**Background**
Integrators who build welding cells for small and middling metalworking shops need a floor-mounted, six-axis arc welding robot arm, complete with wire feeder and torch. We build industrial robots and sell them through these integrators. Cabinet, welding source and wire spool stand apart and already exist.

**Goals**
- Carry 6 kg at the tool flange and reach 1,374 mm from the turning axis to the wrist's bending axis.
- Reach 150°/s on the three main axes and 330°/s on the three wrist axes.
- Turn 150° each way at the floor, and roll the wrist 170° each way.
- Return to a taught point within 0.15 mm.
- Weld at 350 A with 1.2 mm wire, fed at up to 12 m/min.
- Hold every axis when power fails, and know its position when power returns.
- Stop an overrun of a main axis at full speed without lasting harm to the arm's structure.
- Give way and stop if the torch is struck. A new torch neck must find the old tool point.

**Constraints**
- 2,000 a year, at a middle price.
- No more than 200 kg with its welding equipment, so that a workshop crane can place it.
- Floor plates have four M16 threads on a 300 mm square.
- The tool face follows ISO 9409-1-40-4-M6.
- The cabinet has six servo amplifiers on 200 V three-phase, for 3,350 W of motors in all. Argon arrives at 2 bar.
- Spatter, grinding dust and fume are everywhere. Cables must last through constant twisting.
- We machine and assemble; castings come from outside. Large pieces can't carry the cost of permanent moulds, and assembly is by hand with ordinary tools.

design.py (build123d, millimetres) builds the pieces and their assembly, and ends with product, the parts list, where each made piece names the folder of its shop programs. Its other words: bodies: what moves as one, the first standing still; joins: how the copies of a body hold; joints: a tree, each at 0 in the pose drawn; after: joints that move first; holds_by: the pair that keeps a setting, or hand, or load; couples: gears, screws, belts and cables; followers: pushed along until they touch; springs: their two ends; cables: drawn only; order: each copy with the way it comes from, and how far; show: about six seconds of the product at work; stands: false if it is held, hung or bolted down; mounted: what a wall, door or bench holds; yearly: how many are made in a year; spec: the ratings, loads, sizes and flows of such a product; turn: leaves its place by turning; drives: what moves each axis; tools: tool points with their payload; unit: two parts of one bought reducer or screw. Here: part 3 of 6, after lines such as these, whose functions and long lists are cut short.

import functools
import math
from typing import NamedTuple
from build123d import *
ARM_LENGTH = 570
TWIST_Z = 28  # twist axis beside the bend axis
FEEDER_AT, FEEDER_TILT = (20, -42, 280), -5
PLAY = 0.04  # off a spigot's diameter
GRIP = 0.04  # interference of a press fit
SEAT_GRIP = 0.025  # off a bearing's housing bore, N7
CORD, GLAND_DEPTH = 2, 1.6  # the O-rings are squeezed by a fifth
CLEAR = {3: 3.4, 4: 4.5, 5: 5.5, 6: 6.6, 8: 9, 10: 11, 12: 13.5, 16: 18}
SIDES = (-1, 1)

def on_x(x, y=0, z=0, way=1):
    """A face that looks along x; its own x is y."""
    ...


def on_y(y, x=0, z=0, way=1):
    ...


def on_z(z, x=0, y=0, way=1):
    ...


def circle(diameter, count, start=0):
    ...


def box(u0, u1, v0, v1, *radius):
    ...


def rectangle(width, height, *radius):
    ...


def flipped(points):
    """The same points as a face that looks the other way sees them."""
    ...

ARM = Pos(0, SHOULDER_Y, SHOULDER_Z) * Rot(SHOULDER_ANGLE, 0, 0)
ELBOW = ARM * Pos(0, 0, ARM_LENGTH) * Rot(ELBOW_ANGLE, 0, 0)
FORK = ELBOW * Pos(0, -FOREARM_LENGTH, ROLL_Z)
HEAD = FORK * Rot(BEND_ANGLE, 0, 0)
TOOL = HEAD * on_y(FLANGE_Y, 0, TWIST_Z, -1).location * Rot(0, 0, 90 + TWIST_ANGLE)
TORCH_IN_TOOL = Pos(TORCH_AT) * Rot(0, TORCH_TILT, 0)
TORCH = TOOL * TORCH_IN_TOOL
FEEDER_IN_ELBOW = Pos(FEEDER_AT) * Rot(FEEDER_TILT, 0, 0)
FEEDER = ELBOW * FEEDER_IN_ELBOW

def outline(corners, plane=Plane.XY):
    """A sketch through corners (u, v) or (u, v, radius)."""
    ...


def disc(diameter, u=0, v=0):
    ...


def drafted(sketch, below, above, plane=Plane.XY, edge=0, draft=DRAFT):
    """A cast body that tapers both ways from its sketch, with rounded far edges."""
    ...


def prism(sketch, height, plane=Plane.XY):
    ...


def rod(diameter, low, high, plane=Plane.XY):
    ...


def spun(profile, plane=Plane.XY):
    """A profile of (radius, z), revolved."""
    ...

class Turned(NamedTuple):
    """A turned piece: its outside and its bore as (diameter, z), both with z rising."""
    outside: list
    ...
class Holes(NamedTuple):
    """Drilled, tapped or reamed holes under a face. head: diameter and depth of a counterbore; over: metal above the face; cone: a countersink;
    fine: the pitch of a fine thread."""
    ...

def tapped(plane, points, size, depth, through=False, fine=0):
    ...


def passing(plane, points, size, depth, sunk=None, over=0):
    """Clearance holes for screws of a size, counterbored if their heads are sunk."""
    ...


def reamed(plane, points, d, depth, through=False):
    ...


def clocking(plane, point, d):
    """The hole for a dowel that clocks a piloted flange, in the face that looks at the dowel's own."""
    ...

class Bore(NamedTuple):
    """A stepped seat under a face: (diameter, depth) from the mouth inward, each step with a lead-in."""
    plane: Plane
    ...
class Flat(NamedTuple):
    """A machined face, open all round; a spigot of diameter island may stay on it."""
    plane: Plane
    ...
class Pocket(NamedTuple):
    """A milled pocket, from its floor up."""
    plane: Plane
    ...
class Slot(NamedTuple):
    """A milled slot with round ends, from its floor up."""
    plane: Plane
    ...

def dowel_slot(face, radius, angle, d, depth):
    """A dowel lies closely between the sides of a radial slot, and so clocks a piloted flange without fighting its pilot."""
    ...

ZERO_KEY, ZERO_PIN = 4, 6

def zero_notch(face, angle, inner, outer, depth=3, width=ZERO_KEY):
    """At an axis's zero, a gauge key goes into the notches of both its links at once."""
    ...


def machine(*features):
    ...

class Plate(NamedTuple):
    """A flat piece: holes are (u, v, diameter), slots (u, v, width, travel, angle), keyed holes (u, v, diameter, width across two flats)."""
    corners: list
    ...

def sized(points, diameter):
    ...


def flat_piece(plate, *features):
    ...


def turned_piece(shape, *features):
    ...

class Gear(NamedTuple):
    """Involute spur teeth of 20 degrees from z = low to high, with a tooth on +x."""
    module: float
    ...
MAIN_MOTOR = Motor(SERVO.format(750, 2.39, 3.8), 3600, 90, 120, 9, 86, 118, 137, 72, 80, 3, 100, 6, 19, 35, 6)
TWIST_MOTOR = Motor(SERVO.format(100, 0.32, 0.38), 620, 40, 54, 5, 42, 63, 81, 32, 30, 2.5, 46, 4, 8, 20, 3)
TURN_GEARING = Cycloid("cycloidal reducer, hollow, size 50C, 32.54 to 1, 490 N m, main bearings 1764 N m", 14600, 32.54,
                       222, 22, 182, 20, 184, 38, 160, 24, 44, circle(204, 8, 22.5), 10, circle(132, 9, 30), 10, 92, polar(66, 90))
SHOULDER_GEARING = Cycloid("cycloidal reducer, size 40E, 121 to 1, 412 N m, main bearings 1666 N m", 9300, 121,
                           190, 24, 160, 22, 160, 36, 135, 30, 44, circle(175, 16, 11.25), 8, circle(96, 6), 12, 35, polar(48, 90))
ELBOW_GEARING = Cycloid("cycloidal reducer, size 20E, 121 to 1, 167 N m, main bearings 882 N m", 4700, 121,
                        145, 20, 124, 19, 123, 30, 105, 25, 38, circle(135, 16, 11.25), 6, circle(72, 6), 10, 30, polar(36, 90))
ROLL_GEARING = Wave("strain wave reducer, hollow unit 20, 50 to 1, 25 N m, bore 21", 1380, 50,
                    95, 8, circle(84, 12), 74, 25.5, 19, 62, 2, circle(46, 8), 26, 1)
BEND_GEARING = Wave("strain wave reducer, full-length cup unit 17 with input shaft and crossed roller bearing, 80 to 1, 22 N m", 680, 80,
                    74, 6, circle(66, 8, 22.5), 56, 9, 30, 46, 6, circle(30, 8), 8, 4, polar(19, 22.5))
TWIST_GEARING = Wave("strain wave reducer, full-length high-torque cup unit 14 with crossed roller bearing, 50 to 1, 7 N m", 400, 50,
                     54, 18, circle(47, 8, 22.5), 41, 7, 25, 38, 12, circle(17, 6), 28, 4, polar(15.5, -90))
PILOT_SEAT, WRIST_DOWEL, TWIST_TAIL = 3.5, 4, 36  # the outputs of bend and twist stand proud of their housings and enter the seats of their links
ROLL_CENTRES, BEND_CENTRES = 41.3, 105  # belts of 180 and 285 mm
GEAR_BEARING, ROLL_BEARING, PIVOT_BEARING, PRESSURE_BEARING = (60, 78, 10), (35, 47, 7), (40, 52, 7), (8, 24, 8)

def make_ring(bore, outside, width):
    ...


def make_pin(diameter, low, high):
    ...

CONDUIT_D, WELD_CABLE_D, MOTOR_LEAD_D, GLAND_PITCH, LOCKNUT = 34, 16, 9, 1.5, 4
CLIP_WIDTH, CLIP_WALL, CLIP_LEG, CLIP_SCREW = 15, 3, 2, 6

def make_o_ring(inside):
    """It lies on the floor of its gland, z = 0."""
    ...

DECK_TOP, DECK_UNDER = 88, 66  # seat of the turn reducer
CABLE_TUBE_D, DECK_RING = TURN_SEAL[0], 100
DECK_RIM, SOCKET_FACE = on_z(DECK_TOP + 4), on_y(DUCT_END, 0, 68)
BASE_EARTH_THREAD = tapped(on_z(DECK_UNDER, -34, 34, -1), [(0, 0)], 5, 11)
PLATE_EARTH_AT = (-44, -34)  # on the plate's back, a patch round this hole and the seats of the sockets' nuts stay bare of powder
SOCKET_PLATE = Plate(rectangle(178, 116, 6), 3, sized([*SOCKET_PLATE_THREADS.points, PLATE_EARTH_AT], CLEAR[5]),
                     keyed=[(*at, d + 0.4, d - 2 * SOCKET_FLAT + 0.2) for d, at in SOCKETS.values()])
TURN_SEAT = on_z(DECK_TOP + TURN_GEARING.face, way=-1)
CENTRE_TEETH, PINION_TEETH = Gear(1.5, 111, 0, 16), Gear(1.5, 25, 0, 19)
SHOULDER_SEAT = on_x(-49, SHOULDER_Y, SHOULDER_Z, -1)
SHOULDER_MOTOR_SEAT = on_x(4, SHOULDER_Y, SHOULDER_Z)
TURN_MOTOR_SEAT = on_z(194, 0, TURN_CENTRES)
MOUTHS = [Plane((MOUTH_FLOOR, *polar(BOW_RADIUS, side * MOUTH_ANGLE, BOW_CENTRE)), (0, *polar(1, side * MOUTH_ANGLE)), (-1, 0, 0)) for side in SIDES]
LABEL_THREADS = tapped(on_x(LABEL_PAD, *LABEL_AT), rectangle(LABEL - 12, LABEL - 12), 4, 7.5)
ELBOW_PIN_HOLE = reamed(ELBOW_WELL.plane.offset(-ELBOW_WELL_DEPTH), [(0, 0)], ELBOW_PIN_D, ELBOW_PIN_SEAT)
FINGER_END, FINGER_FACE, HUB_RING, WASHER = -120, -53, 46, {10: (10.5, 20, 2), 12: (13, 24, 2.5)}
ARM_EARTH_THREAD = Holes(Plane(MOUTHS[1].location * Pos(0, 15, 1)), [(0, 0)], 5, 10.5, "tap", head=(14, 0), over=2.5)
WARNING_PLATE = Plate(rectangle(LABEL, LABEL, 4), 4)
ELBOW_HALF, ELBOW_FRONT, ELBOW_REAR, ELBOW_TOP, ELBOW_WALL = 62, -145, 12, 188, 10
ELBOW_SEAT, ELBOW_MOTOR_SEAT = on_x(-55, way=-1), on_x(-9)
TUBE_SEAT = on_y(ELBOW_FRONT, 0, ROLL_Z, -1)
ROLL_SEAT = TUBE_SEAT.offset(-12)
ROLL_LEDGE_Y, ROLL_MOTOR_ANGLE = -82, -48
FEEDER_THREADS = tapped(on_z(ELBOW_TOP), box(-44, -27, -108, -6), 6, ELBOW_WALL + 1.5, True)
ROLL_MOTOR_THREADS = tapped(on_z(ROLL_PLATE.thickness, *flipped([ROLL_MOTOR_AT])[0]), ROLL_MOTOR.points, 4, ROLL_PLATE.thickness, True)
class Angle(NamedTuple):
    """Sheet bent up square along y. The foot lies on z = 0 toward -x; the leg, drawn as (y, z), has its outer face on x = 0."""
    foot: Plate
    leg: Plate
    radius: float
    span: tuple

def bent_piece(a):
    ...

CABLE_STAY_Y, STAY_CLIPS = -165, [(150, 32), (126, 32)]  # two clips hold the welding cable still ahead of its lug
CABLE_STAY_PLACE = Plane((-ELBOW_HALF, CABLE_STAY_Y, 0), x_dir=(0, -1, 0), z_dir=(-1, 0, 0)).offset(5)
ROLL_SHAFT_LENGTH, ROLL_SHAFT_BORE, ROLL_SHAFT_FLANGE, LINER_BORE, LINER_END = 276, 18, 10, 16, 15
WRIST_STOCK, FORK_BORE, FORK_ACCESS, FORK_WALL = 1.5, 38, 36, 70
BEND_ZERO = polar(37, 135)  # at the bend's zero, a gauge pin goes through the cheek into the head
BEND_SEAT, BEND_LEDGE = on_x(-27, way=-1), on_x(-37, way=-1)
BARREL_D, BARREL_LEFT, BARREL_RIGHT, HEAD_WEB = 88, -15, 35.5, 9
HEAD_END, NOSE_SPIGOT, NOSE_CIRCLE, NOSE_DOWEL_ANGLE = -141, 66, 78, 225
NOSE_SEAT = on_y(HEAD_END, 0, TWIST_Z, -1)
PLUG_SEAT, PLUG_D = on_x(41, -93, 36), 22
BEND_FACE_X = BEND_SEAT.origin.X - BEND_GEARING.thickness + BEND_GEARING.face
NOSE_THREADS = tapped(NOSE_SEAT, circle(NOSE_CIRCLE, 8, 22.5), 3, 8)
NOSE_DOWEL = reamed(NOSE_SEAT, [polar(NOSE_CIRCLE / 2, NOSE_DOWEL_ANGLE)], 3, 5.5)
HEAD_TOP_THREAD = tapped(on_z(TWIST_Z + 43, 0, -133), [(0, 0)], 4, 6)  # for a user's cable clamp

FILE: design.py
HEAD_CUTS = [
    Bore(on_x(BARREL_LEFT, way=-1), [(BARREL_D + 2, 0), (BEND_GEARING.body + 2, BEND_FACE_X - BARREL_LEFT - PILOT_SEAT),
                                     (BEND_GEARING.output, BEND_FACE_X - BARREL_LEFT)], WRIST_STOCK + 1),
    Bore(on_x(BARREL_RIGHT), [(BARREL_D + 2, 0), (PIVOT_BEARING[1] - SEAT_GRIP, 7.5), (46, BARREL_RIGHT - BEND_FACE_X - HEAD_WEB)], WRIST_STOCK + 1),
    passing(on_x(BEND_FACE_X, way=-1), BEND_GEARING.face_points, 4, HEAD_WEB), clocking(on_x(BEND_FACE_X, way=-1), BEND_GEARING.dowel, WRIST_DOWEL),
    reamed(on_x(BARREL_RIGHT), [BEND_ZERO], ZERO_KEY, 6),
    Bore(PLUG_SEAT, [(PLUG_D, 18)], 1),
    Flat(NOSE_SEAT, rectangle(92, 92), 6), Bore(NOSE_SEAT, [(NOSE_SPIGOT, 4)]), NOSE_THREADS, NOSE_DOWEL,
]


def head_section(half, high, corner):
    """Eight-sided about the twist axis, with a slight ridge at the parting for draft."""
    quarter = [(half, high - corner, 6), (half - corner, high - 0.6, 6)]
    upper = [*quarter, (0, high), *[(-u, v, r) for u, v, r in quarter[::-1]]]
    return prism(upper + flipped(upper[::-1]), 160, on_y(-180, 0, TWIST_Z))


@functools.cache
def head_outside():
    with BuildPart() as head:
        add(drafted(disc(BARREL_D), WRIST_STOCK - BARREL_LEFT, BARREL_RIGHT + WRIST_STOCK, Plane.YZ, 3))
        add(drafted([(-10, 30), (-30, 34, 12), (-61, 55, 12), (-92, 50, 8), (-92, -7, 8), (-48, -7, 8), (-30, -22)], -BARREL_LEFT - 1, BARREL_RIGHT - 1,
                    Plane.YZ, 5))
        add(head_section(36, 38, 15) & drafted([(-135, -20), (-100, -20), (-52.5, 20, 8), (-59.5, 60, 14), (-73.5, 76), (-135, 76)], 50, 50, Plane.YZ))
        add(head_section(42.5, 43, 19) & drafted(box(HEAD_END - 4, -125, -30, 90), 50, 50, Plane.YZ))  # flange
        add(drafted([(-130, 15), (-75, 15, 10), (-75, 56, 10), (-130, 56)], 0, PLUG_SEAT.origin.X, Plane.YZ, 1.5))
    return head.part


@functools.cache
def head_room():
    """The twist motor's room and the way of its leads."""
    with BuildPart() as room:
        add(head_section(28, 29, 12) & drafted([(-170, -14), (-102, -14), (-58, 22.5, 4), (-63.5, 54), (-76.5, 70), (-170, 70)], 50, 50, Plane.YZ))
        add(prism([(-70, 16), (0, -12), (8, 10), (-34, 28), (-70, 44)], 19, on_x(7)))
        add(drafted(box(-122, -80, 20, 44, 6), 0, 35, Plane.YZ, 3))  # bay for the motor's plugs
        add(drafted(disc(40), 0, 51, on_x(8)))
    return room.part


def make_wrist_head():
    with BuildPart() as head:
        add(head_outside())
        add(head_room(), mode=Mode.SUBTRACT)
        machine(*HEAD_CUTS, HEAD_TOP_THREAD)
    return head.part


NOSE_RIM, NOSE_MOTOR_Z, NOSE_REDUCER_Z, NOSE_LENGTH = 3, 13, 23, 44
NOSE_RECESS_Z = NOSE_REDUCER_Z - TWIST_GEARING.depth - 0.3
NOSE = Turned([(NOSE_SPIGOT - PLAY, -3), (NOSE_SPIGOT - PLAY, 0), (85, 0), (85, NOSE_RIM), (71, NOSE_RIM), (71, 12), (61, NOSE_LENGTH)],
              [(57, -3), (57, NOSE_MOTOR_Z), (TWIST_MOTOR.pilot, NOSE_MOTOR_Z), (TWIST_MOTOR.pilot, NOSE_RECESS_Z), (TWIST_TAIL + 0.5, NOSE_RECESS_Z),
               (TWIST_TAIL + 0.5, NOSE_REDUCER_Z), (TWIST_GEARING.flange, NOSE_REDUCER_Z), (TWIST_GEARING.flange, NOSE_LENGTH)])
TWIST_MOTOR_THREADS = tapped(on_z(NOSE_MOTOR_Z, way=-1), TWIST_MOTOR.points, 4, NOSE_REDUCER_Z - NOSE_MOTOR_Z, True)
TWIST_CASE_THREADS = tapped(on_z(NOSE_REDUCER_Z), TWIST_GEARING.points, 3, NOSE_REDUCER_Z - NOSE_MOTOR_Z, True)
NOSE_HOLES = [passing(on_z(0, way=-1), NOSE_THREADS.points, 3, NOSE_RIM), TWIST_MOTOR_THREADS, TWIST_CASE_THREADS, zero_notch(on_z(NOSE_LENGTH), 180, 23, 31),
              dowel_slot(on_z(0, way=-1), NOSE_CIRCLE / 2, -NOSE_DOWEL_ANGLE, NOSE_DOWEL.d, NOSE_RIM + 0.3)]
# The tool flange's face is ISO 9409-1-40-4-M6
FLANGE_THICKNESS, FLANGE_RECESS, FLANGE_PIN = 14, 25, [(0, 20)]
FLANGE_SPIGOT, FLANGE_FLOOR = 6.5, 10  # 6 mm of the recess stay free above the screws' heads
FLANGE_BACK = -FLANGE_THICKNESS - PILOT_SEAT
TOOL_FLANGE = Turned([(56, FLANGE_BACK), (56, -FLANGE_SPIGOT), (50, -FLANGE_SPIGOT), (50, 0)],
                     [(TWIST_GEARING.output, FLANGE_BACK), (TWIST_GEARING.output, -FLANGE_THICKNESS), (9, -FLANGE_THICKNESS), (9, -FLANGE_FLOOR),
                      (FLANGE_RECESS, -FLANGE_FLOOR), (FLANGE_RECESS, 0)])
FLANGE_THREADS = tapped(on_z(0), circle(40, 4, 45), 6, 9.5)
FLANGE_HOLES = [FLANGE_THREADS, reamed(on_z(0), FLANGE_PIN, 6, 6),
                passing(on_z(-FLANGE_FLOOR), TWIST_GEARING.face_points, 4, FLANGE_THICKNESS - FLANGE_FLOOR),
                clocking(on_z(-FLANGE_THICKNESS, way=-1), TWIST_GEARING.dowel, WRIST_DOWEL), zero_notch(on_z(FLANGE_BACK, way=-1), -90, 23, 28)]


def make_wrist_nose():
    return turned_piece(NOSE, *NOSE_HOLES)


def make_tool_flange():
    return turned_piece(TOOL_FLANGE, *FLANGE_HOLES)


# ---------------------------------------------------------------- torch

ADAPTER_HEIGHT, ADAPTER_LUG, ADAPTER_SPIGOT = 24, 32, 5
ADAPTER_PLAN = [(-28, -28, 27.9), (14, -28, 26), (ADAPTER_LUG, -13, 3), (ADAPTER_LUG, 13, 3), (14, 28, 26), (-28, 28, 27.9)]
BRACKET_THREADS = tapped(on_x(ADAPTER_LUG, 0, ADAPTER_HEIGHT / 2, -1), [(-6, 0), (6, 0)], 5, 12)
# Two dowels at each joint of the holder keep the tool point
DOWEL_SPAN = 14
ADAPTER_DOWELS = reamed(-BRACKET_THREADS.plane, [(0, -DOWEL_SPAN / 2), (0, DOWEL_SPAN / 2)], WRIST_DOWEL, 5)
ADAPTER_CUTS = [
    Flat(on_z(0, way=-1), rectangle(70, 60), ADAPTER_SPIGOT, FLANGE_RECESS - PLAY),
    Holes(on_z(0, way=-1), flipped(FLANGE_PIN), 6.1, 6.5, "ream"),
    passing(on_z(ADAPTER_HEIGHT), FLANGE_THREADS.points, 6, ADAPTER_HEIGHT, sunk=7), ADAPTER_DOWELS,
    passing(on_x(-28, 0, ADAPTER_HEIGHT / 2, -1), BRACKET_THREADS.points, 5, 28 + ADAPTER_LUG, sunk=10),
]
ADAPTER_SIDE_THREAD = tapped(on_y(-28, 0, 15, -1), [(0, 0)], 4, 6)  # for a user's cable clamp
CLAMP_HALF, CLAMP_GAP, SLEEVE_D = 16, 0.5, 31
SENSOR_X, SENSOR_TOP, SENSOR_POINTS = -40, -56, [(-10, 0), (10, 0)]
BRACKET_WIDTH, BRACKET_PAD = 26, 16
SENSOR_TOP_THREADS = tapped(on_z(SENSOR_TOP, SENSOR_X, way=-1), SENSOR_POINTS, 5, 11)
SENSOR_FOOT_THREADS = tapped(on_z(-CLAMP_HALF, SENSOR_X), SENSOR_POINTS, 5, 11)
SENSOR_TOP_DOWELS, SENSOR_FOOT_DOWELS = (reamed(end.plane, [(0, -9), (0, 9)], WRIST_DOWEL, 5) for end in (SENSOR_TOP_THREADS, SENSOR_FOOT_THREADS))
# The adapter's dowels meet a hole and a slot in the bracket; those of the bought sensor, whose axis is near the tool point, have a slip fit
DOWEL_SEAT, SLIP_FIT = 5.5, WRIST_DOWEL + 0.05

BRACKET_SEATS = [reamed(BRACKET_THREADS.plane, [(0, DOWEL_SPAN / 2)], WRIST_DOWEL, DOWEL_SEAT),
                 Slot(BRACKET_THREADS.plane.offset(-DOWEL_SEAT), (0, -DOWEL_SPAN / 2 - 0.5), (0, -DOWEL_SPAN / 2 + 0.5), WRIST_DOWEL, DOWEL_SEAT)]


def in_tool(x, z, *radius):
    p = (TORCH_IN_TOOL * Pos(x, 0, z)).position
    return (p.X, p.Z, *radius)


BRACKET_SIDE = [(ADAPTER_LUG, 0), (50, 2, 12), in_tool(-64, SENSOR_TOP - BRACKET_PAD, 12), in_tool(-22, SENSOR_TOP - BRACKET_PAD, 4), in_tool(-22, SENSOR_TOP),
                in_tool(-64, SENSOR_TOP, 7), (52, 35, 8), (ADAPTER_LUG, 33, 4)]
BRACKET_BACK = Plane(TORCH_IN_TOOL * SENSOR_TOP_THREADS.plane.offset(BRACKET_PAD).location)
BRACKET_CUTS = [BRACKET_THREADS, *BRACKET_SEATS, passing(BRACKET_BACK, SENSOR_POINTS, 5, BRACKET_PAD, sunk=5),
                reamed(BRACKET_BACK, SENSOR_TOP_DOWELS.points, SLIP_FIT, BRACKET_PAD, True)]
CLAMP_PLAN = [(-60, -19, 16), (-28, -19, 8), (-20, -26, 3), (-CLAMP_GAP, -26), (-CLAMP_GAP, 26), (-20, 26, 3), (-28, 19, 8), (-60, 19, 16)]
CAP_END = 25
CAP_PLAN = [(CLAMP_GAP, -26), (CAP_END, -26, 1), (CAP_END, 26, 1), (CLAMP_GAP, 26)]
CLAMP_BORE = Bore(on_z(CLAMP_HALF), [(SLEEVE_D, 2 * CLAMP_HALF + 0.5)])
CLAMP_THREADS = tapped(on_x(-CLAMP_GAP), rectangle(41, 17), 5, 12)
KEY_DEPTH = 2
CLAMP_KEY = reamed(on_x(-SLEEVE_D / 2), [(0, 0)], WRIST_DOWEL, 8.2)._replace(over=0.5)  # its dowel clocks the torch
CLAMP_CUTS = [CLAMP_BORE, passing(on_z(CLAMP_HALF, SENSOR_X), SENSOR_POINTS, 5, 2 * CLAMP_HALF, sunk=6), CLAMP_THREADS, CLAMP_KEY,
              reamed(-SENSOR_FOOT_DOWELS.plane, SENSOR_FOOT_DOWELS.points, SLIP_FIT, DOWEL_SEAT)]
CAP_CUTS = [CLAMP_BORE, passing(on_x(CAP_END), CLAMP_THREADS.points, 5, CAP_END - CLAMP_GAP)]


def make_torch_adapter():
    with BuildPart() as adapter:
        extrude(outline(ADAPTER_PLAN, on_z(-ADAPTER_SPIGOT)), ADAPTER_HEIGHT + ADAPTER_SPIGOT)
        machine(*ADAPTER_CUTS, ADAPTER_SIDE_THREAD)
    return adapter.part


def make_torch_bracket():
    with BuildPart() as bracket:
        extrude(outline(BRACKET_SIDE, Plane.XZ), BRACKET_WIDTH / 2, both=True)
        machine(*BRACKET_CUTS)
    return bracket.part


def make_torch_clamp():
    with BuildPart() as clamp:
        extrude(outline(CLAMP_PLAN), CLAMP_HALF, both=True)
        machine(*CLAMP_CUTS)
    return clamp.part


def make_clamp_cap():
    with BuildPart() as cap:
        extrude(outline(CAP_PLAN), CLAMP_HALF, both=True)
        machine(*CAP_CUTS)
    return cap.part


def make_shock_sensor():
    folds = [(18 - 2.5 * (k % 2), SENSOR_TOP + 12 + 3 * k) for k in range(7)]
    with BuildPart() as sensor:
        add(spun([(0, SENSOR_TOP), (18, SENSOR_TOP), *folds, (18, -CLAMP_HALF), (0, -CLAMP_HALF)], on_z(0, SENSOR_X)))
        machine(SENSOR_TOP_THREADS, SENSOR_FOOT_THREADS, SENSOR_TOP_DOWELS, SENSOR_FOOT_DOWELS)
    return sensor.part


class Groove(NamedTuple):
    """A turned groove, from z up."""
    d: float
    z: float
    width: float

    def cutters(self):
        return [spun(box(self.d / 2, self.d, self.z, self.z + self.width))]


BODY_D, BODY_SHOULDER, BODY_END, BODY_THREAD, SLEEVE_START = 26, -20, 38, 22, -75
NECK_D, NECK_BORE, NECK_START, NECK_KNEE, NECK_TAIL, NECK_RADIUS, NECK_BEND = 15, 9, 39, 174, 49, 60, 27
GAS_BORE, JACKET_D = 8, 18
COLLAR_LENGTH, COLLAR_SPIGOT, COLLAR_START = 8, 16, 16
COLLAR_END = BODY_END + COLLAR_LENGTH
# Torch body and power pin have the same tail for the coaxial torch cable: a ring crimps its gas tube onto the spigot, and a ferrule
# crimps its 60 mm2 of strands onto the land. The lengths count from the end of the cable housing
TAIL_BORE, TAIL_SPIGOT, TAIL_LAND, LAND_START, SPIGOT_START, TAIL_END, STRIPPED = 6, 9, 14, -9, -31, -47, -52
GAS_TUBE_D, STRANDS_D = 12, 16.5
TAIL_GROOVES = [Groove(TAIL_SPIGOT - 0.8, -42, 2), Groove(TAIL_SPIGOT - 0.8, -37, 2), Groove(TAIL_LAND - 1, -25, 2), Groove(TAIL_LAND - 1, -18, 2)]
CRIMPED = {  # bore, outside and length, and where it starts
    "Torch cable gas tube": ((TAIL_SPIGOT, GAS_TUBE_D, SPIGOT_START - STRIPPED), STRIPPED),
    "Torch cable strands": ((TAIL_LAND, STRANDS_D, LAND_START - STRIPPED), STRIPPED),
    "Gas tube ring": ((GAS_TUBE_D - 0.5, TAIL_LAND - 0.8, 9), -43), "Cable ferrule": ((STRANDS_D, 20, 20), LAND_START - 21),
}


def tail(start):
    """The tail's outside, on a piece whose housing ends at z = start."""
    steps = [(TAIL_SPIGOT - 1.4, TAIL_END), (TAIL_SPIGOT, TAIL_END + 3), (TAIL_SPIGOT, SPIGOT_START), (TAIL_LAND, SPIGOT_START), (TAIL_LAND, LAND_START)]
    return [(d, start + z) for d, z in steps]


def tail_grooves(start):
    return [groove._replace(z=start + groove.z) for groove in TAIL_GROOVES]


BODY_TOP, GAS_BORE_END = SLEEVE_START + TAIL_END, -53
TORCH_BODY = Turned([*tail(SLEEVE_START), (BODY_D + GRIP, SLEEVE_START + LAND_START), (BODY_D + GRIP, BODY_SHOULDER), (BODY_THREAD, BODY_SHOULDER),
                     (BODY_THREAD, BODY_END)],
                    [(TAIL_BORE, BODY_TOP), (TAIL_BORE, GAS_BORE_END - 0.4), (GAS_BORE, GAS_BORE_END), (GAS_BORE, COLLAR_START - 1),
                     (COLLAR_SPIGOT, COLLAR_START - 1), (COLLAR_SPIGOT, BODY_END)])
BODY_THREAD_START = 23
BODY_RELIEF = Groove(19.7, BODY_THREAD_START - 3, 3)
BODY_GROOVE, PIN_GROOVE = Groove(24, -78, 3), Groove(24, -3, 3)  # the end wall of a cable housing is pinched in the groove
# The neck's collar plugs into the body with an O-ring, and its pin lies in a slot, so that a new neck finds the same tool point
NECK_COLLAR = Turned([(COLLAR_SPIGOT - PLAY, COLLAR_START), (COLLAR_SPIGOT - PLAY, BODY_END), (20, BODY_END), (20, COLLAR_END)],
                     [(7, COLLAR_START), (7, NECK_START), (NECK_D + 0.1, NECK_START), (NECK_D + 0.1, COLLAR_END)])
COLLAR_GROOVE = Groove(COLLAR_SPIGOT - 2 * GLAND_DEPTH, 20, 2.7)
NECK_KEY = reamed(on_x(COLLAR_SPIGOT / 2, 0, BODY_END - 3.5), [(0, 0)], 3, 4.1, True)
NECK_KEYWAY = Slot(NECK_KEY.plane.offset(-0.5), (0, -0.5), (0, 4.5), NECK_KEY.d, 3.5)
# The power pin leads current and gas into the torch cable; the wire liner fills its small bore and keeps the gas from the feeder.
# It plugs into the power block, whose screw bears in a recess and so clamps, clocks and retains it
PIN_SHOULDER, PIN_TIP, PIN_PLUG, PIN_ROOM, PIN_LOCK = 13, 40, 18, 11, 21
WIRE_LINER_D, BARB_HEIGHT = 3.4, 16
POWER_PIN = Turned([*tail(0), (BODY_D, LAND_START), (BODY_D, PIN_SHOULDER), (PIN_PLUG - PLAY, PIN_SHOULDER), (PIN_PLUG - PLAY, PIN_TIP)],
                   [(TAIL_BORE, TAIL_END), (TAIL_BORE, PIN_ROOM), (WIRE_LINER_D, PIN_ROOM + 0.5), (WIRE_LINER_D, PIN_TIP)])
GAS_PORT = Holes(on_x(BODY_D / 2 - 1.2, 0, PIN_SHOULDER / 2), [(0, 0)], 5, 10.2, "tap", True, (10, 0), 1.5)
PIN_RECESS = Slot(on_x(PIN_PLUG / 2 - 1, 0, PIN_LOCK), (-4, 0), (4, 0), 7, 1)
# The sleeve's shoulder rests on the clamp. Sleeve, cap, jacket and nozzle insulator cover all that is live
NUT_START, NUT_END, NUT_D, NUT_CORE, NUT_LIP, CAP_SKIRT, CAP_TOP, CAP_FLATS = 26, 50, 28, 20.4, 16.3, 22, 53, 32
SLEEVE_END = NUT_START - 0.5
TORCH_SLEEVE = Turned([(SLEEVE_D + 3, SLEEVE_START), (SLEEVE_D + 3, -CLAMP_HALF), (SLEEVE_D, -CLAMP_HALF), (SLEEVE_D, 18), (NUT_D - 1, 18),
                       (NUT_D - 1, SLEEVE_END)],
                      [(BODY_D - GRIP, SLEEVE_START), (BODY_D - GRIP, BODY_SHOULDER), (BODY_THREAD + 0.1, BODY_SHOULDER), (BODY_THREAD + 0.1, SLEEVE_END)])
SLEEVE_KEYWAY = Slot(on_x(KEY_DEPTH - SLEEVE_D / 2, way=-1), (0, -3), (0, 3), WRIST_DOWEL, KEY_DEPTH)
NECK_NUT = Turned([(NUT_D + GRIP, NUT_START), (NUT_D + GRIP, NUT_END)],
                  [(BODY_THREAD, NUT_START), (BODY_THREAD, BODY_END + 2), (NUT_CORE, BODY_END + 2), (NUT_CORE, COLLAR_END), (NUT_LIP, COLLAR_END),
                   (NUT_LIP, NUT_END)])
NUT_CAP = Turned([(31, CAP_SKIRT), (36, NUT_START + 1), (36, CAP_TOP - 4), (29, CAP_TOP)],
                 [(NUT_D - GRIP, CAP_SKIRT), (NUT_D - GRIP, NUT_END), (JACKET_D + 0.2, NUT_END), (JACKET_D + 0.2, CAP_TOP)])
NOZZLE_IN_TORCH = Pos(0, 0, NECK_KNEE) * Rot(0, -NECK_BEND, 0) * Pos(0, 0, NECK_TAIL)
DIFFUSER_END, DIFFUSER_TAIL, NOZZLE_LENGTH, TIP_THREAD, WIRE_D = 48, 10, 79, 7, 1.2
NECK_THREAD, DIFFUSER_THREAD, NOZZLE_THREAD, FINE_PITCH, NOZZLE_SEAT, INSULATOR_END = 10, 12, 16, 1, 19, 31
NECK_THREAD_DEPTH, DIFFUSER_THREAD_END = DIFFUSER_TAIL + 2, NOZZLE_SEAT - 1
DIFFUSER = Turned([(NECK_THREAD, -DIFFUSER_TAIL), (NECK_THREAD, 0), (DIFFUSER_THREAD, 0), (DIFFUSER_THREAD, DIFFUSER_THREAD_END), (10, NOZZLE_SEAT),
                   (10, DIFFUSER_END)], [(5, -DIFFUSER_TAIL), (5, DIFFUSER_END)])
DIFFUSER_RELIEF = Groove(8.6, -2, 2)
DIFFUSER_HOLES = [tapped(on_z(DIFFUSER_END), [(0, 0)], 6, TIP_THREAD + 1.5), Holes(on_x(5, 0, INSULATOR_END + 3), [(0, 0)], 2.5, 10, through=True)]
INSULATOR = Turned([(19, 0), (19, NOZZLE_SEAT), (NOZZLE_THREAD, NOZZLE_SEAT), (NOZZLE_THREAD, INSULATOR_END)],
                   [(DIFFUSER_THREAD, 0), (DIFFUSER_THREAD, INSULATOR_END)])
NOZZLE_BORE, NOZZLE_THREAD_START, NOZZLE_THREAD_END = NOZZLE_THREAD - FINE_PITCH, NOZZLE_SEAT + 3, INSULATOR_END + 2
NOZZLE = Turned([(19, NOZZLE_SEAT), (19, NOZZLE_LENGTH - 14), (18, NOZZLE_LENGTH)],
                [(16.2, NOZZLE_SEAT), (16.2, NOZZLE_THREAD_START), (NOZZLE_THREAD, NOZZLE_THREAD_START + 0.1), (NOZZLE_THREAD, NOZZLE_THREAD_END),
                 (NOZZLE_BORE, NOZZLE_THREAD_END), (NOZZLE_BORE, NOZZLE_LENGTH)])


def spanner_flats(across, low, high):
    return [Pocket(on_z(low), box(-across / 2 - 7, across / 2 + 7, side * across / 2, side * (across / 2 + 18), 6.5), high - low) for side in (1, -1)]


NUT_CAP_FLATS, DIFFUSER_FLATS = spanner_flats(CAP_FLATS, 34, CAP_TOP), spanner_flats(9, DIFFUSER_END - 8, DIFFUSER_END)


def make_torch_body():
    return turned_piece(TORCH_BODY, BODY_GROOVE, BODY_RELIEF, NECK_KEYWAY, *tail_grooves(SLEEVE_START))


def make_power_pin():
    return turned_piece(POWER_PIN, PIN_GROOVE, GAS_PORT, PIN_RECESS, *tail_grooves(0))


def make_hose_barb():
    with BuildPart() as barb:
        with BuildSketch():
            RegularPolygon(4, 6, major_radius=False)
        extrude(amount=4)
        add(spun([(0, -5), (2.5, -5), (2.5, 4), (2.2, 4), (2.2, 11), (2.7, 11), (2, BARB_HEIGHT), (0, BARB_HEIGHT)]))
        Hole(1.25)
    return barb.part


def make_torch_sleeve():
    return turned_piece(TORCH_SLEEVE, SLEEVE_KEYWAY)


def make_neck_nut():
    return turned_piece(NECK_NUT)


def make_nut_cap():
    return turned_piece(NUT_CAP, *NUT_CAP_FLATS)


def make_neck_collar():
    return turned_piece(NECK_COLLAR, COLLAR_GROOVE, NECK_KEY)


def along_neck(outside, bore, start):
    with BuildPart() as tube:
        with BuildLine() as path:
            FilletPolyline((0, 0, start), (0, 0, NECK_KNEE), NOZZLE_IN_TORCH.position, radius=NECK_RADIUS)
        with BuildSketch(on_z(start)):
            Circle(outside / 2)
            Circle(bore / 2, mode=Mode.SUBTRACT)
        sweep(path=path.wire())
    return tube.part


def make_torch_neck():
    with BuildPart() as neck:
        add(along_neck(NECK_D, NECK_BORE, NECK_START))
        add(rod(NECK_THREAD, -NECK_THREAD_DEPTH, 1, Plane(NOZZLE_IN_TORCH)), mode=Mode.SUBTRACT)
    return neck.part


def make_neck_jacket():
    return along_neck(JACKET_D, NECK_D, NUT_END)


def make_gas_diffuser():
    return turned_piece(DIFFUSER, DIFFUSER_RELIEF, *DIFFUSER_HOLES, *DIFFUSER_FLATS)


def make_nozzle_insulator():
    return turned_piece(INSULATOR)


def make_gas_nozzle():
    return turned_piece(NOZZLE)


def make_contact_tip():
    return turned_piece(Turned([(6, -TIP_THREAD), (6, 0), (8, 0), (8, 20), (5, 30)], [(WIRE_D + 0.2, -TIP_THREAD), (WIRE_D + 0.2, 30)]))


class Shell(NamedTuple):
    """A cable housing of two moulded halves. The cable runs along y, from the brass body at y = 0."""
    corners: list
    length: float
    half: float
    screws: list
    stubs: list = []


SHELL_WALL, SHELL_GRIP, TORCH_CABLE_D = 2.5, 4, 23
# A rubber boot stiffens each end of the cable. The housing's mouth squeezes it onto the jacket, and its collar catches behind that wall
BOOT_D, BOOT_SQUEEZE, BOOT_COLLAR, BOOT_LENGTH, BOOT_GRIP, SWITCH_LEAD_D = 27, 0.8, 30, 78, 8, 4
TORCH_SHELL = Shell([(-19, 0, 8), (19, 0, 8), (37, 14, 8), (42, 56, 8), (24, 66, 4), (19, 91, 8), (-19, 91, 8), (-21, 60, 30)], 91, 19, [(25, 22), (29, 48)],
                    [box(28, 36, 58, 68, 2.5)])
FEEDER_SHELL = Shell([(-21, 0, 8), (24, 0, 8), (31, 24, 30), (30, 106, 40), (20, 154, 8), (-20, 154, 8), (-23, 94, 60)], 154, 21, [(20, 30), (20, 94)])


def shell_room(s):
    with BuildPart() as room:
        add(drafted(Face(outline(s.corners).outer_wire().offset_2d(-SHELL_WALL)), 0, s.half - SHELL_WALL, edge=6.5 - SHELL_WALL))
        add([drafted(disc(11, *p), s.half, 0, on_z(s.half), draft=1) for p in s.screws], mode=Mode.SUBTRACT)
        add([rod(BODY_GROOVE.d - GRIP, -1, 10, on_y(0)), rod(BOOT_D - BOOT_SQUEEZE, -10, 1, on_y(s.length))])
        add(drafted(box(-60, 60, -0.9, s.length + 0.9), 0, s.half, draft=4), mode=Mode.INTERSECT)
    return room.part


def shell_half(s, heads):
    """The half that takes the screws' heads, or its mirror image that they cut into."""
    with BuildPart() as half:
        add([drafted(s.corners, 0, s.half, edge=6.5), *[drafted(stub, 0, 3.5, edge=1.5) for stub in s.stubs]])
        add(shell_room(s), mode=Mode.SUBTRACT)
        floor = SHELL_GRIP if heads else 10
        for p in s.screws:
            add(drafted(disc(6.6, *p), s.half - floor, 0, on_z(s.half), draft=1), mode=Mode.SUBTRACT)
            add(drafted(disc(3.3 if heads else 2.4, *p), 0, floor, draft=0.6), mode=Mode.SUBTRACT)
        if not heads:
            mirror(about=Plane.XY, mode=Mode.REPLACE)
    return half.part


def make_torch_housing_front():
    return shell_half(TORCH_SHELL, True)


def make_torch_housing_back():
    return shell_half(TORCH_SHELL, False)


def make_feeder_housing_front():
    return shell_half(FEEDER_SHELL, True)


def make_feeder_housing_back():
    return shell_half(FEEDER_SHELL, False)


def make_cable_boot():
    wall = BOOT_GRIP - SHELL_WALL
    outside = [(BOOT_COLLAR, 0), (BOOT_COLLAR, wall - 2), (BOOT_D, wall - 0.5), (BOOT_D, BOOT_LENGTH)]
    return turned_piece(Turned(outside, [(TORCH_CABLE_D, 0), (TORCH_CABLE_D, BOOT_LENGTH)]))


def make_tapping_screw():
    with BuildPart() as screw:
        add(spun([(0, -13), (1.45, -12), (1.45, 0), (2.8, 0), (2.8, 2.2, 1.2), (0, 2.2)]))
        with Locations((0, 0, 2.2)):
            Box(3, 0.7, 2, mode=Mode.SUBTRACT)
            Box(0.7, 3, 2, mode=Mode.SUBTRACT)
    return screw.part


# ---------------------------------------------------------------- wire feeder
# Frame, pinion and knobs are insulators: only the power block and what touches the wire is live, not motor, valve, guard or bracket

FRAME_BACK, FRAME_FLOOR, FRAME_FACE, FRAME_HALF, FRAME_LEDGE, FRAME_END_WALL = -30, -18, 18, 112, 7.5, 95
FRAME_SIDE = box(-FRAME_HALF, FRAME_HALF, -72, 44, 6)
ROLL_D, ROLL_Y = 40, 30
FEED_TEETH, DRIVE_TEETH = Gear(1, 44, 0, 11), Gear(1, 32, 0, 11)
DRIVE_Z = -ROLL_D / 2 - math.sqrt((FEED_TEETH.module * (FEED_TEETH.teeth + DRIVE_TEETH.teeth) / 2) ** 2 - ROLL_Y ** 2)
LEVER_PIVOT, PRESSURE_AT = (11, 32), (ROLL_Y, PRESSURE_BEARING[1] / 2)
# Each stud swings outward off its lever's fork, with its spring and setting; the lever then flips open
STUD_X, STUD_Y, STUD_Z, STUD_LENGTH, STUD_EYE, STUD_WIDTH, STUD_REST = -8.5, 79, 15, 55, 14, 6.8, 16.5
STUD_SWING, LEVER_SWING = 62, 127
AXLE_D, STUD_AXLE_D, LEVER_AXLE, STUD_WASHER = 8, 6, 12, (5.3, 10, 1)
# Rolls and levers run on steel posts that are pressed through the frame's web. A screw and a wide washer behind it draw each post's collar
# into its seat, so that the pinch of the rolls puts no more than 35 MPa on the laminate
POST_D, POST_SHANK, POST_COLLAR, POST_SEAT, ROLL_AXLE, LEVER_POST, POST_WASHER = 10, 12, 19, 3, 25.3, 12, (6.4, 18, 1.6)
SHOULDER_SCREW = {6: (5, 9.5, 10, 4.5), 8: (6, 11, 13, 5.5)}  # ISO 7379: thread and its length, head and its height
GUIDE_BORE, GUIDE_CONE, GUIDE_START, GUIDE_LENGTH = 2, 4.4, 45.5, 55
GUIDE = Turned([(5.06, 0), (5.06, GUIDE_LENGTH)], [(GUIDE_BORE, 0), (GUIDE_BORE, GUIDE_LENGTH - 4), (GUIDE_CONE, GUIDE_LENGTH)])
FEED_MOTOR_THREADS = tapped(on_z(0), circle(36, 3, 90), 4, 9)
FRAME_WEB = FRAME_FLOOR - FRAME_BACK
POST_SEATS = reamed(on_x(FRAME_FLOOR), [(side * y, z) for y, z in ((ROLL_Y, -ROLL_D / 2), LEVER_PIVOT) for side in SIDES], POST_SHANK, FRAME_WEB,
                    True)._replace(head=(POST_COLLAR, POST_SEAT))
POST_FOOT = 0.4 - FRAME_WEB
STUD_THREADS = tapped(on_x(FRAME_FLOOR), [(-STUD_Y, STUD_Z), (STUD_Y, STUD_Z)], 5, FRAME_WEB, True)
CENTRE_GUIDE_THREADS = tapped(on_x(FRAME_FLOOR), [(0, -7), (0, 7)], 4, FRAME_WEB, True)
FRAME_THREADS = tapped(on_x(FRAME_BACK, way=-1), flipped([(78, -52), (78, -26)]), 6, 18)
VALVE_THREADS = tapped(on_x(FRAME_BACK, way=-1), flipped([(-78, -52), (-78, -26)]), 6, 18)
GUARD_THREADS = tapped(on_x(FRAME_FACE), [(-92, -40), (92, -40)], 4, 10)
OUTLET_FACE = on_y(-FRAME_HALF, way=-1)
BLOCK_THREADS = tapped(OUTLET_FACE, [(7, -20), (-19, -11)], 5, 16.5)
INLET_THREAD = tapped(on_y(FRAME_HALF), [(0, 0)], 12, 14)
FRAME_POCKET = [(66, -66, 6.5), (66, FRAME_LEDGE), (FRAME_END_WALL, FRAME_LEDGE, 6.5), (FRAME_END_WALL, 56)]
FRAME_CUTS = [
    Pocket(on_x(FRAME_FLOOR), FRAME_POCKET + [(-y, *rest) for y, *rest in FRAME_POCKET[::-1]], FRAME_FACE - FRAME_FLOOR),
    Bore(on_x(FRAME_FLOOR, 0, DRIVE_Z), [(20, FRAME_WEB + 0.5)]),
    passing(on_x(FRAME_FLOOR, 0, DRIVE_Z), FEED_MOTOR_THREADS.points, 4, FRAME_WEB, sunk=7),
    POST_SEATS, GUARD_THREADS, FRAME_THREADS, VALVE_THREADS, STUD_THREADS, BLOCK_THREADS, INLET_THREAD,
    CENTRE_GUIDE_THREADS._replace(plane=FRAME_THREADS.plane),
    *[Pocket(on_z(STUD_REST), box(STUD_X - 13.5, STUD_X + 13.5, 84 * side, 122 * side, 6.5), 28) for side in (1, -1)],
    reamed(INLET_THREAD.plane, [(0, 0)], 5, FRAME_HALF - 66, True),
    reamed(OUTLET_FACE, [(0, 0)], 5, FRAME_HALF - 66, True)._replace(head=(PIN_PLUG + 0.5, FRAME_HALF - GUIDE_START - GUIDE_LENGTH)),
]
BLOCK_PLAN, BLOCK_THICKNESS, LUG_WASHER = box(-26, 14, -40, 15, 4), 16, (8.4, 16, 1.6)
BLOCK_FACE = OUTLET_FACE.offset(BLOCK_THICKNESS)
LUG_THREAD = tapped(BLOCK_FACE, [(-12, -28)], 8, BLOCK_THICKNESS, True)
PIN_LOCK_THREAD = tapped(on_x(BLOCK_PLAN[0][0], BLOCK_FACE.origin.Y + PIN_LOCK - PIN_SHOULDER, 0, -1), [(0, 0)], 6, 18, True)
BLOCK_CUTS = [Bore(BLOCK_FACE, [(PIN_PLUG, BLOCK_THICKNESS + 0.5)]), passing(BLOCK_FACE, BLOCK_THREADS.points, 5, BLOCK_THICKNESS, sunk=6), LUG_THREAD,
              PIN_LOCK_THREAD]
CENTRE_GUIDE_HALF, CENTRE_GUIDE_HEIGHT = 13, 22
CENTRE_GUIDE_PLAN = [(a * y, b * z, 1) for a, b in ((1, 1), (-1, 1), (-1, -1), (1, -1)) for y, z in ((CENTRE_GUIDE_HALF, 3.5), (4.5, 12))[::a * b]]
CENTRE_GUIDE_HOLES = passing(on_x(FRAME_FLOOR + CENTRE_GUIDE_HEIGHT), CENTRE_GUIDE_THREADS.points, 4, CENTRE_GUIDE_HEIGHT)
CENTRE_GUIDE_BORE = Holes(on_y(CENTRE_GUIDE_HALF), [(0, 0)], 2.5, 2 * CENTRE_GUIDE_HALF, through=True, cone=5)
FEED_GUARD = Plate(box(-106, 106, -70, -8, 8), 1.5, sized(GUARD_THREADS.points, CLEAR[4]))
BUSH_SEAT, ROLL_LENGTH, PINION_LENGTH, FEED_SHAFT, FEED_KEY, FEED_KEY_TOP = 14, 24, 20, 10, 3, 6.2
ROLL_BUSH = (POST_D, BUSH_SEAT + GRIP, 25)
FEED_ROLL = Turned([(FEED_TEETH.tip, 0), (FEED_TEETH.tip, FEED_TEETH.high), (ROLL_D, FEED_TEETH.high), (ROLL_D, ROLL_LENGTH)],
                   [(BUSH_SEAT, 0), (BUSH_SEAT, ROLL_LENGTH)])
ROLL_LIFT = 0.5  # the gears run this far off the frame
WIRE_GROOVE_Z = -FRAME_FLOOR - ROLL_LIFT
VEE_ANGLE, VEE_ROOT, WIRE_PROUD = 40, 0.4, 0.3  # the wire wedges in a vee and stands proud of the rim
VEE_SLOPE = math.tan(math.radians(VEE_ANGLE / 2))
VEE_DEPTH = WIRE_D / 2 * (1 + 1 / math.sin(math.radians(VEE_ANGLE / 2))) - WIRE_PROUD - VEE_ROOT / 2 / VEE_SLOPE
FEED_PINION = Turned([(DRIVE_TEETH.tip, 0), (DRIVE_TEETH.tip, DRIVE_TEETH.high), (22, DRIVE_TEETH.high), (22, PINION_LENGTH)],
                     [(FEED_SHAFT, 0), (FEED_SHAFT, PINION_LENGTH)])
FEED_PINION_THREAD = tapped(on_y(11, 0, 15.5), [(0, 0)], 4, 6, True)
FEED_KEYWAY = [Slot(on_z(PINION_LENGTH / 2 - 0.2 * way, way=way), (3, 0), (FEED_KEY_TOP + 0.1, 0), FEED_KEY, PINION_LENGTH / 2 + 0.2) for way in (1, -1)]
# Each spring presses with 100 N, and its lever makes 360 N of that on the wire
LEVER_UNDER, LEVER_TOP, LEVER_WIDTH, LEVER_WEB = 23, 32, 18, LEVER_AXLE - 0.2
LEVER_SIDE = [(2, 41, 7), (2, 24, 7), (23, 4.5, 7), (38, 4.5, 7), (56, LEVER_UNDER, 8), (87, LEVER_UNDER, 2), (87, LEVER_TOP, 4), (42, LEVER_TOP, 10),
              (20, 41, 7)]
SPRING_D, SPRING_WIRE, SPRING_LENGTH, SPRING_FREE, SPRING_SEAT = 12, 1.8, 16, 20, 2
SEAT_DROP = 0.5  # off the lever, the spring's seat comes to rest on the stud's eye
SEAT_FOOT = STUD_Z + STUD_EYE / 2 + SEAT_DROP - LEVER_TOP
SEAT = Turned([(8, SEAT_FOOT), (8, 0), (14, 0), (14, SPRING_SEAT)], [(6.2, SEAT_FOOT), (6.2, SPRING_SEAT)])
KNOB = Turned([(16, 0), (24, 5), (24, 29), (18, 34)], [])
KNOB_THREAD = tapped(on_z(0, way=-1), [(0, 0)], 6, 24)
SPACER, STUD_SPACER = (AXLE_D + 0.1, 12, 2), (STUD_AXLE_D + 0.1, 10, 5)


def make_feeder_frame():
    with BuildPart() as frame:
        extrude(outline(FRAME_SIDE, on_x(FRAME_BACK)), FRAME_FACE - FRAME_BACK)
        machine(*FRAME_CUTS)
    return frame.part


def post(length):
    shank, collar, journal = POST_SHANK + GRIP, POST_COLLAR - 0.2, POST_D - PLAY
    return Turned([(shank, POST_FOOT), (shank, -POST_SEAT), (collar, -POST_SEAT), (collar, 0), (journal, 0), (journal, length)], [])


def post_thread(end, points=((0, 0),)):
    """In a post's foot, or in its tip."""
    return tapped(on_z(end, way=1 if end > 0 else -1), points if end > 0 else flipped(points), 6, 11.8)


def make_roll_axle():
    return turned_piece(post(ROLL_AXLE), post_thread(POST_FOOT), post_thread(ROLL_AXLE))


def make_lever_pivot():
    return turned_piece(post(LEVER_POST), post_thread(POST_FOOT), post_thread(LEVER_POST))


def make_feeder_guard():
    return flat_piece(FEED_GUARD)


def make_feed_roll():
    with BuildPart() as roll:
        revolve(FEED_ROLL.sketch(), Axis.Z)
        flank = [(ROLL_D / 2 - VEE_DEPTH + rise, VEE_ROOT / 2 + rise * VEE_SLOPE) for rise in (0, 2)]
        add(spun(flank + flipped(flank[::-1]), on_z(WIRE_GROOVE_Z)), mode=Mode.SUBTRACT)
        machine(FEED_TEETH)
    return roll.part


def make_feed_pinion():
    return turned_piece(FEED_PINION, *FEED_KEYWAY, FEED_PINION_THREAD, DRIVE_TEETH)


def make_wire_guide():
    return turned_piece(GUIDE)


def make_centre_guide():
    with BuildPart() as guide:
        extrude(outline(CENTRE_GUIDE_PLAN, on_x(FRAME_FLOOR)), CENTRE_GUIDE_HEIGHT)
        machine(CENTRE_GUIDE_HOLES, CENTRE_GUIDE_BORE)
    return guide.part


def make_power_block():
    with BuildPart() as block:
        extrude(outline(BLOCK_PLAN, OUTLET_FACE), BLOCK_THICKNESS)
        machine(*BLOCK_CUTS)
    return block.part


def lever_side(side):
    return [(side * y, *rest) for y, *rest in LEVER_SIDE]


def lever_cuts(side):
    return [Pocket(on_x(FRAME_FLOOR + LEVER_WEB), box(-14 * side, 62 * side, -12, 58), LEVER_WIDTH - LEVER_WEB),
            Holes(on_x(FRAME_FLOOR + LEVER_WEB), [(side * LEVER_PIVOT[0], LEVER_PIVOT[1])], POST_D, LEVER_WEB, "ream", True),
            tapped(on_x(FRAME_FLOOR + LEVER_WEB), [(side * PRESSURE_AT[0], PRESSURE_AT[1])], 6, LEVER_WEB, True),
            Slot(on_z(LEVER_UNDER - 0.5, STUD_X), (0, side * (STUD_Y - 0.1)), (0, side * (STUD_Y + 10)), 8.5, LEVER_TOP - LEVER_UNDER + 0.5)]


def pressure_lever(side):
    with BuildPart() as lever:
        extrude(outline(lever_side(side), on_x(FRAME_FLOOR)), LEVER_WIDTH)
        machine(*lever_cuts(side))
    return lever.part


def make_front_pressure_lever():
    return pressure_lever(-1)


def make_rear_pressure_lever():
    return pressure_lever(1)


def make_pressure_spring():
    return make_ring(SPRING_D - 2 * SPRING_WIRE, SPRING_D, SPRING_LENGTH)


def make_pressure_knob():
    return turned_piece(KNOB, KNOB_THREAD)


def make_spring_seat():
    return turned_piece(SEAT)


def make_pressure_stud():
    """Eye bolt DIN 444, about the middle of its eye."""
    with BuildPart() as stud:
        add([rod(STUD_EYE, -STUD_WIDTH / 2, STUD_WIDTH / 2, Plane.YZ), make_pin(6, 0, STUD_LENGTH)])
        add(rod(STUD_AXLE_D, -STUD_WIDTH, STUD_WIDTH, Plane.YZ), mode=Mode.SUBTRACT)
    return stud.part


def make_shoulder_screw(d, length):
    """ISO 7379, standing on its shoulder."""
    size, threaded, head, height = SHOULDER_SCREW[d]
    with BuildPart() as screw:
        add([rod(size, -threaded, 0), rod(d - PLAY, 0, length), rod(head, length, length + height)])
        with BuildSketch(on_z(length + height)):
            RegularPolygon(d / 4, 6, major_radius=False)
        extrude(amount=-3, mode=Mode.SUBTRACT)
    return screw.part


def make_feed_motor():
    with BuildPart() as motor:
        add(spun([(0, -62), (20, -62, 2), (20, -48), (38, -48, 4), (38, -12, 2), (24, -12), (24, 0), (10, 0), (10, 4), (5.03, 4), (5.03, -40), (0, -40)]))
        machine(FEED_MOTOR_THREADS)
    return motor.part


def make_feed_motor_shaft():
    with BuildPart() as shaft:
        add(rod(FEED_SHAFT, -39.9, 33))
        add(prism(box(0, FEED_KEY_TOP, -FEED_KEY / 2, FEED_KEY / 2), 18, on_z(13.5)))
    return shaft.part


VALVE_HEIGHT = 30


def make_gas_valve():
    """Drawn on the plane of its two screws."""
    with BuildPart() as valve:
        extrude(outline(box(-100, -66, 18, 60, 4)), VALVE_HEIGHT)
        add(rod(16, VALVE_HEIGHT, VALVE_HEIGHT + 22, on_z(0, -90, 39)))  # coil
        machine(passing(on_z(VALVE_HEIGHT), VALVE_THREADS.points, 6, VALVE_HEIGHT))
    return valve.part


STRAIGHTENER_LENGTH = 84


def make_wire_straightener():
    with BuildPart() as unit:
        add([rod(12, -11, 0), rod(20, 0, STRAIGHTENER_LENGTH)])
        extrude(outline(box(-12, 10, -20, 26, 3), on_z(8)), 62)
        add([rod(18, 10, 18, on_x(0, y, z)) for y, z in ((10, 20), (-9, 39), (10, 58))])  # rollers
        add(rod(14, 20, 32, on_y(0, 0, 39, -1)))  # setting screw
        Hole(1.5)
    return unit.part


LUG_THICKNESS, LUG_END = 3, (-56, 0, 9)


def make_cable_lug():
    with BuildPart() as lug:
        extrude(outline([(-28, -11), (11, -11, 10), (11, 11, 10), (-28, 11)]), LUG_THICKNESS)
        add(rod(WELD_CABLE_D + 4, 22, -LUG_END[0], on_x(0, 0, LUG_END[2], -1)))
        Hole(LUG_WASHER[0] / 2)
    return lug.part


def in_bracket(y, z):
    """A point of the feeder, on the upright leg of its bracket."""
    p = (FEEDER_IN_ELBOW * Pos(0, y, z)).position
    return p.Y, p.Z - BRACKET_AT[2]


BRACKET_AT = (FEEDER_AT[0] + FRAME_BACK, 0, ELBOW_TOP)
MOTOR_Y = in_bracket(0, DRIVE_Z)[0]
# The leg stays clear of the washers on the live roll axles
FEEDER_BRACKET = Angle(
    Plate([(-46, -140, 5), (-9, -140), (-9, 10), (-46, 10, 5)], 4, [(x - BRACKET_AT[0], y, 7) for x, y in FEEDER_THREADS.points]),
    Plate([(-140, 9), (10, 9), (10, 17), (46, 19, 5), (46, 73, 5), (MOTOR_Y + 62, 75, 4), (MOTOR_Y + 17, 22, 20),
           (MOTOR_Y - 19, 22, 20), (MOTOR_Y - 60, 85, 4), (-140, 87, 5)], 4,
          [(*in_bracket(y, -v), 7) for y, v in FRAME_THREADS.points + VALVE_THREADS.points]), 5, (-140, 10))


def make_feeder_bracket():
    return bent_piece(FEEDER_BRACKET)


# ---------------------------------------------------------------- where the units sit

OVER = Rot(180, 0, 0)
SOCKET_PANEL = SOCKET_FACE.offset(SOCKET_PLATE.thickness).location
TURN_UNIT = TURN_SEAT.location
TURN_DRIVE = TURN_MOTOR_SEAT.location * OVER
TURN_ROTOR = TURN_DRIVE * Rot(0, 0, -90)
TURN_PINION_PLACE = TURN_ROTOR * Pos(0, 0, MAIN_MOTOR.reach - PINION_TEETH.high)
SHOULDER_DRIVE = SHOULDER_MOTOR_SEAT.location * OVER
SHOULDER_CARRIER = ARM * on_x(SHOULDER_SEAT.origin.X, way=-1).location
ELBOW_DRIVE = ELBOW * ELBOW_MOTOR_SEAT.location * OVER
ELBOW_CARRIER = ARM * Pos(0, 0, ARM_LENGTH) * ELBOW_SEAT.location
ELBOW_BACK = ELBOW * on_y(ELBOW_REAR).location
TUBE = ELBOW * TUBE_SEAT.location * Rot(0, 0, 45)

ROLL_UNIT = ELBOW * ROLL_SEAT.location
ROLL_OUTPUT = ROLL_UNIT * Pos(0, 0, ROLL_GEARING.face)
ROLL_LEDGE = ELBOW * on_y(ROLL_LEDGE_Y).location
ROLL_DRIVE = ROLL_LEDGE * ROLL_MOTOR_THREADS.plane.location * Rot(0, 0, -90) * OVER
BEND_UNIT = on_x(BEND_SEAT.origin.X - BEND_GEARING.thickness).location
BEND_DRIVE = FORK * BEND_LEDGE.location * Pos(BEND_CENTRES, 0)
BEND_PULLEY_Z, ROLL_PULLEY_Z = 6, 5
BEND_PULLEYS = [BEND_DRIVE * Pos(x, 0, BEND_PULLEY_Z) for x in (0, -BEND_CENTRES)]
NOSE_PLACE = HEAD * NOSE_SEAT.location
TWIST_DRIVE, TWIST_UNIT = NOSE_PLACE * Pos(0, 0, NOSE_MOTOR_Z), NOSE_PLACE * Pos(0, 0, NOSE_REDUCER_Z)
TWIST_OUTPUT = TOOL * Pos(0, 0, -FLANGE_THICKNESS - TWIST_GEARING.face)
NOZZLE_PLACE = TORCH * NOZZLE_IN_TORCH
OUTLET_Y = BLOCK_FACE.origin.Y - PIN_SHOULDER
OUTLET = FEEDER * on_y(OUTLET_Y).location * Rot(0, 0, 180)
LUG_PLACE = FEEDER * BLOCK_FACE.location * Pos(*LUG_THREAD.points[0])
TORCH_HOUSING = TORCH * on_y(0, 0, SLEEVE_START).location
FEEDER_HOUSING = FEEDER * Plane((0, OUTLET_Y, 0), x_dir=(0, 0, 1), z_dir=(1, 0, 0)).location
BOOTS = [housing * on_y(s.length - BOOT_GRIP).location for housing, s in ((TORCH_HOUSING, TORCH_SHELL), (FEEDER_HOUSING, FEEDER_SHELL))]
TIES = [Plane(at, Vector(1, 0, 0).cross(Vector(heading)), heading).location for at, heading in (
    ((15, -272, 1440), (-0.1, -0.3, 1)), ((7, -288, 1525), (-0.1, -0.5, 0.9)), ((-4, -360, 1566), (-0.1, -1, 0.05)), ((-40, -593, 1443), (-0.1, -0.75, -0.65)))]
FEED_DRIVE = FEEDER * on_x(FRAME_BACK, 0, DRIVE_Z).location
FEED_PINION_PLACE = FEEDER * on_x(FRAME_FLOOR + ROLL_LIFT, 0, DRIVE_Z).location
ROLL_AXLES = [FEEDER * on_x(FRAME_FLOOR, side * ROLL_Y, -ROLL_D / 2).location for side in SIDES]
LEVER_AXLES = [FEEDER * on_x(FRAME_FLOOR, side * LEVER_PIVOT[0], LEVER_PIVOT[1]).location for side in SIDES]
PRESSURE_AXLES = [FEEDER * on_x(FRAME_FLOOR + LEVER_WEB, side * PRESSURE_AT[0], PRESSURE_AT[1]).location for side in SIDES]
STUD_AXLES = [FEEDER * STUD_THREADS.plane.location * Pos(*p) for p in STUD_THREADS.points]
STUDS = [FEEDER * Pos(STUD_X, side * STUD_Y, LEVER_TOP + SPRING_SEAT) for side in SIDES]
POST_FACE = FEEDER * POST_SEATS.plane.location
TAILS = [TORCH * Pos(0, 0, SLEEVE_START), OUTLET]
LABEL_FACE = ARM * LABEL_THREADS.plane.offset(WARNING_PLATE.thickness).location
ELBOW_BUFFER = ARM * ELBOW_PIN_HOLE.plane.location
BASE_EARTH, ARM_EARTH = BASE_EARTH_THREAD.plane.location * Rot(0, 0, -45), ARM * ARM_EARTH_THREAD.plane.location * Rot(0, 0, 90)
PLATE_EARTH = SOCKET_FACE.location * Pos(*PLATE_EARTH_AT) * Rot(0, 180, 0)
# In each mouth of the arm one screw holds the clips of conduit and welding cable, back to back
CONDUIT_CLIPS = [ARM * mouth.location for mouth in MOUTHS]
ARM_CLIPS = [place * Pos(0, 0, CLIP_LEG) * Rot(0, 0, 180) for place in CONDUIT_CLIPS]
ELBOW_CLIPS = [ELBOW * CABLE_STAY_PLACE.location * on_x(0, *p).location * Rot(0, 0, 90) for p in STAY_CLIPS]
ROLL_GRIP = ROLL_OUTPUT * Pos(0, 0, ROLL_SHAFT_LENGTH)
O_RINGS = {  # inside diameter, floor of the gland
    "Deck O-ring": (DECK_RING, Pos(0, 0, DECK_TOP - GLAND_DEPTH)),
    "Cable tube O-ring": (CABLE_TUBE_D, Pos(0, 0, DECK_UNDER)),
    "Turn motor O-ring": (MAIN_MOTOR.pilot, TURN_DRIVE),
    **{f"{axis} case O-ring": (c.pilot - 2 * CORD, seat * Pos(0, 0, -c.pilot_depth - GLAND_DEPTH)) for axis, c, seat in (
        ("Turn", TURN_GEARING, TURN_UNIT), ("Shoulder", SHOULDER_GEARING, SHOULDER_SEAT.location), ("Elbow", ELBOW_GEARING, ELBOW * ELBOW_SEAT.location))},
    "Lower hub O-ring": (HUB_RING, SHOULDER_CARRIER * Pos(0, 0, SHOULDER_GEARING.face)),
    "Upper hub O-ring": (HUB_RING, ELBOW_CARRIER * Pos(0, 0, ELBOW_GEARING.face)),
    "Neck O-ring": (12.5, TORCH * Pos(0, 0, COLLAR_GROOVE.z + (COLLAR_GROOVE.width - GLAND_DEPTH) / 2)),
}


def o_ring(name):
    inside, place = O_RINGS[name]
    return place * make_o_ring(inside)


def crimped(name):
    sizes, start = CRIMPED[name]
    return [place * Pos(0, 0, start) * make_ring(*sizes) for place in TAILS]
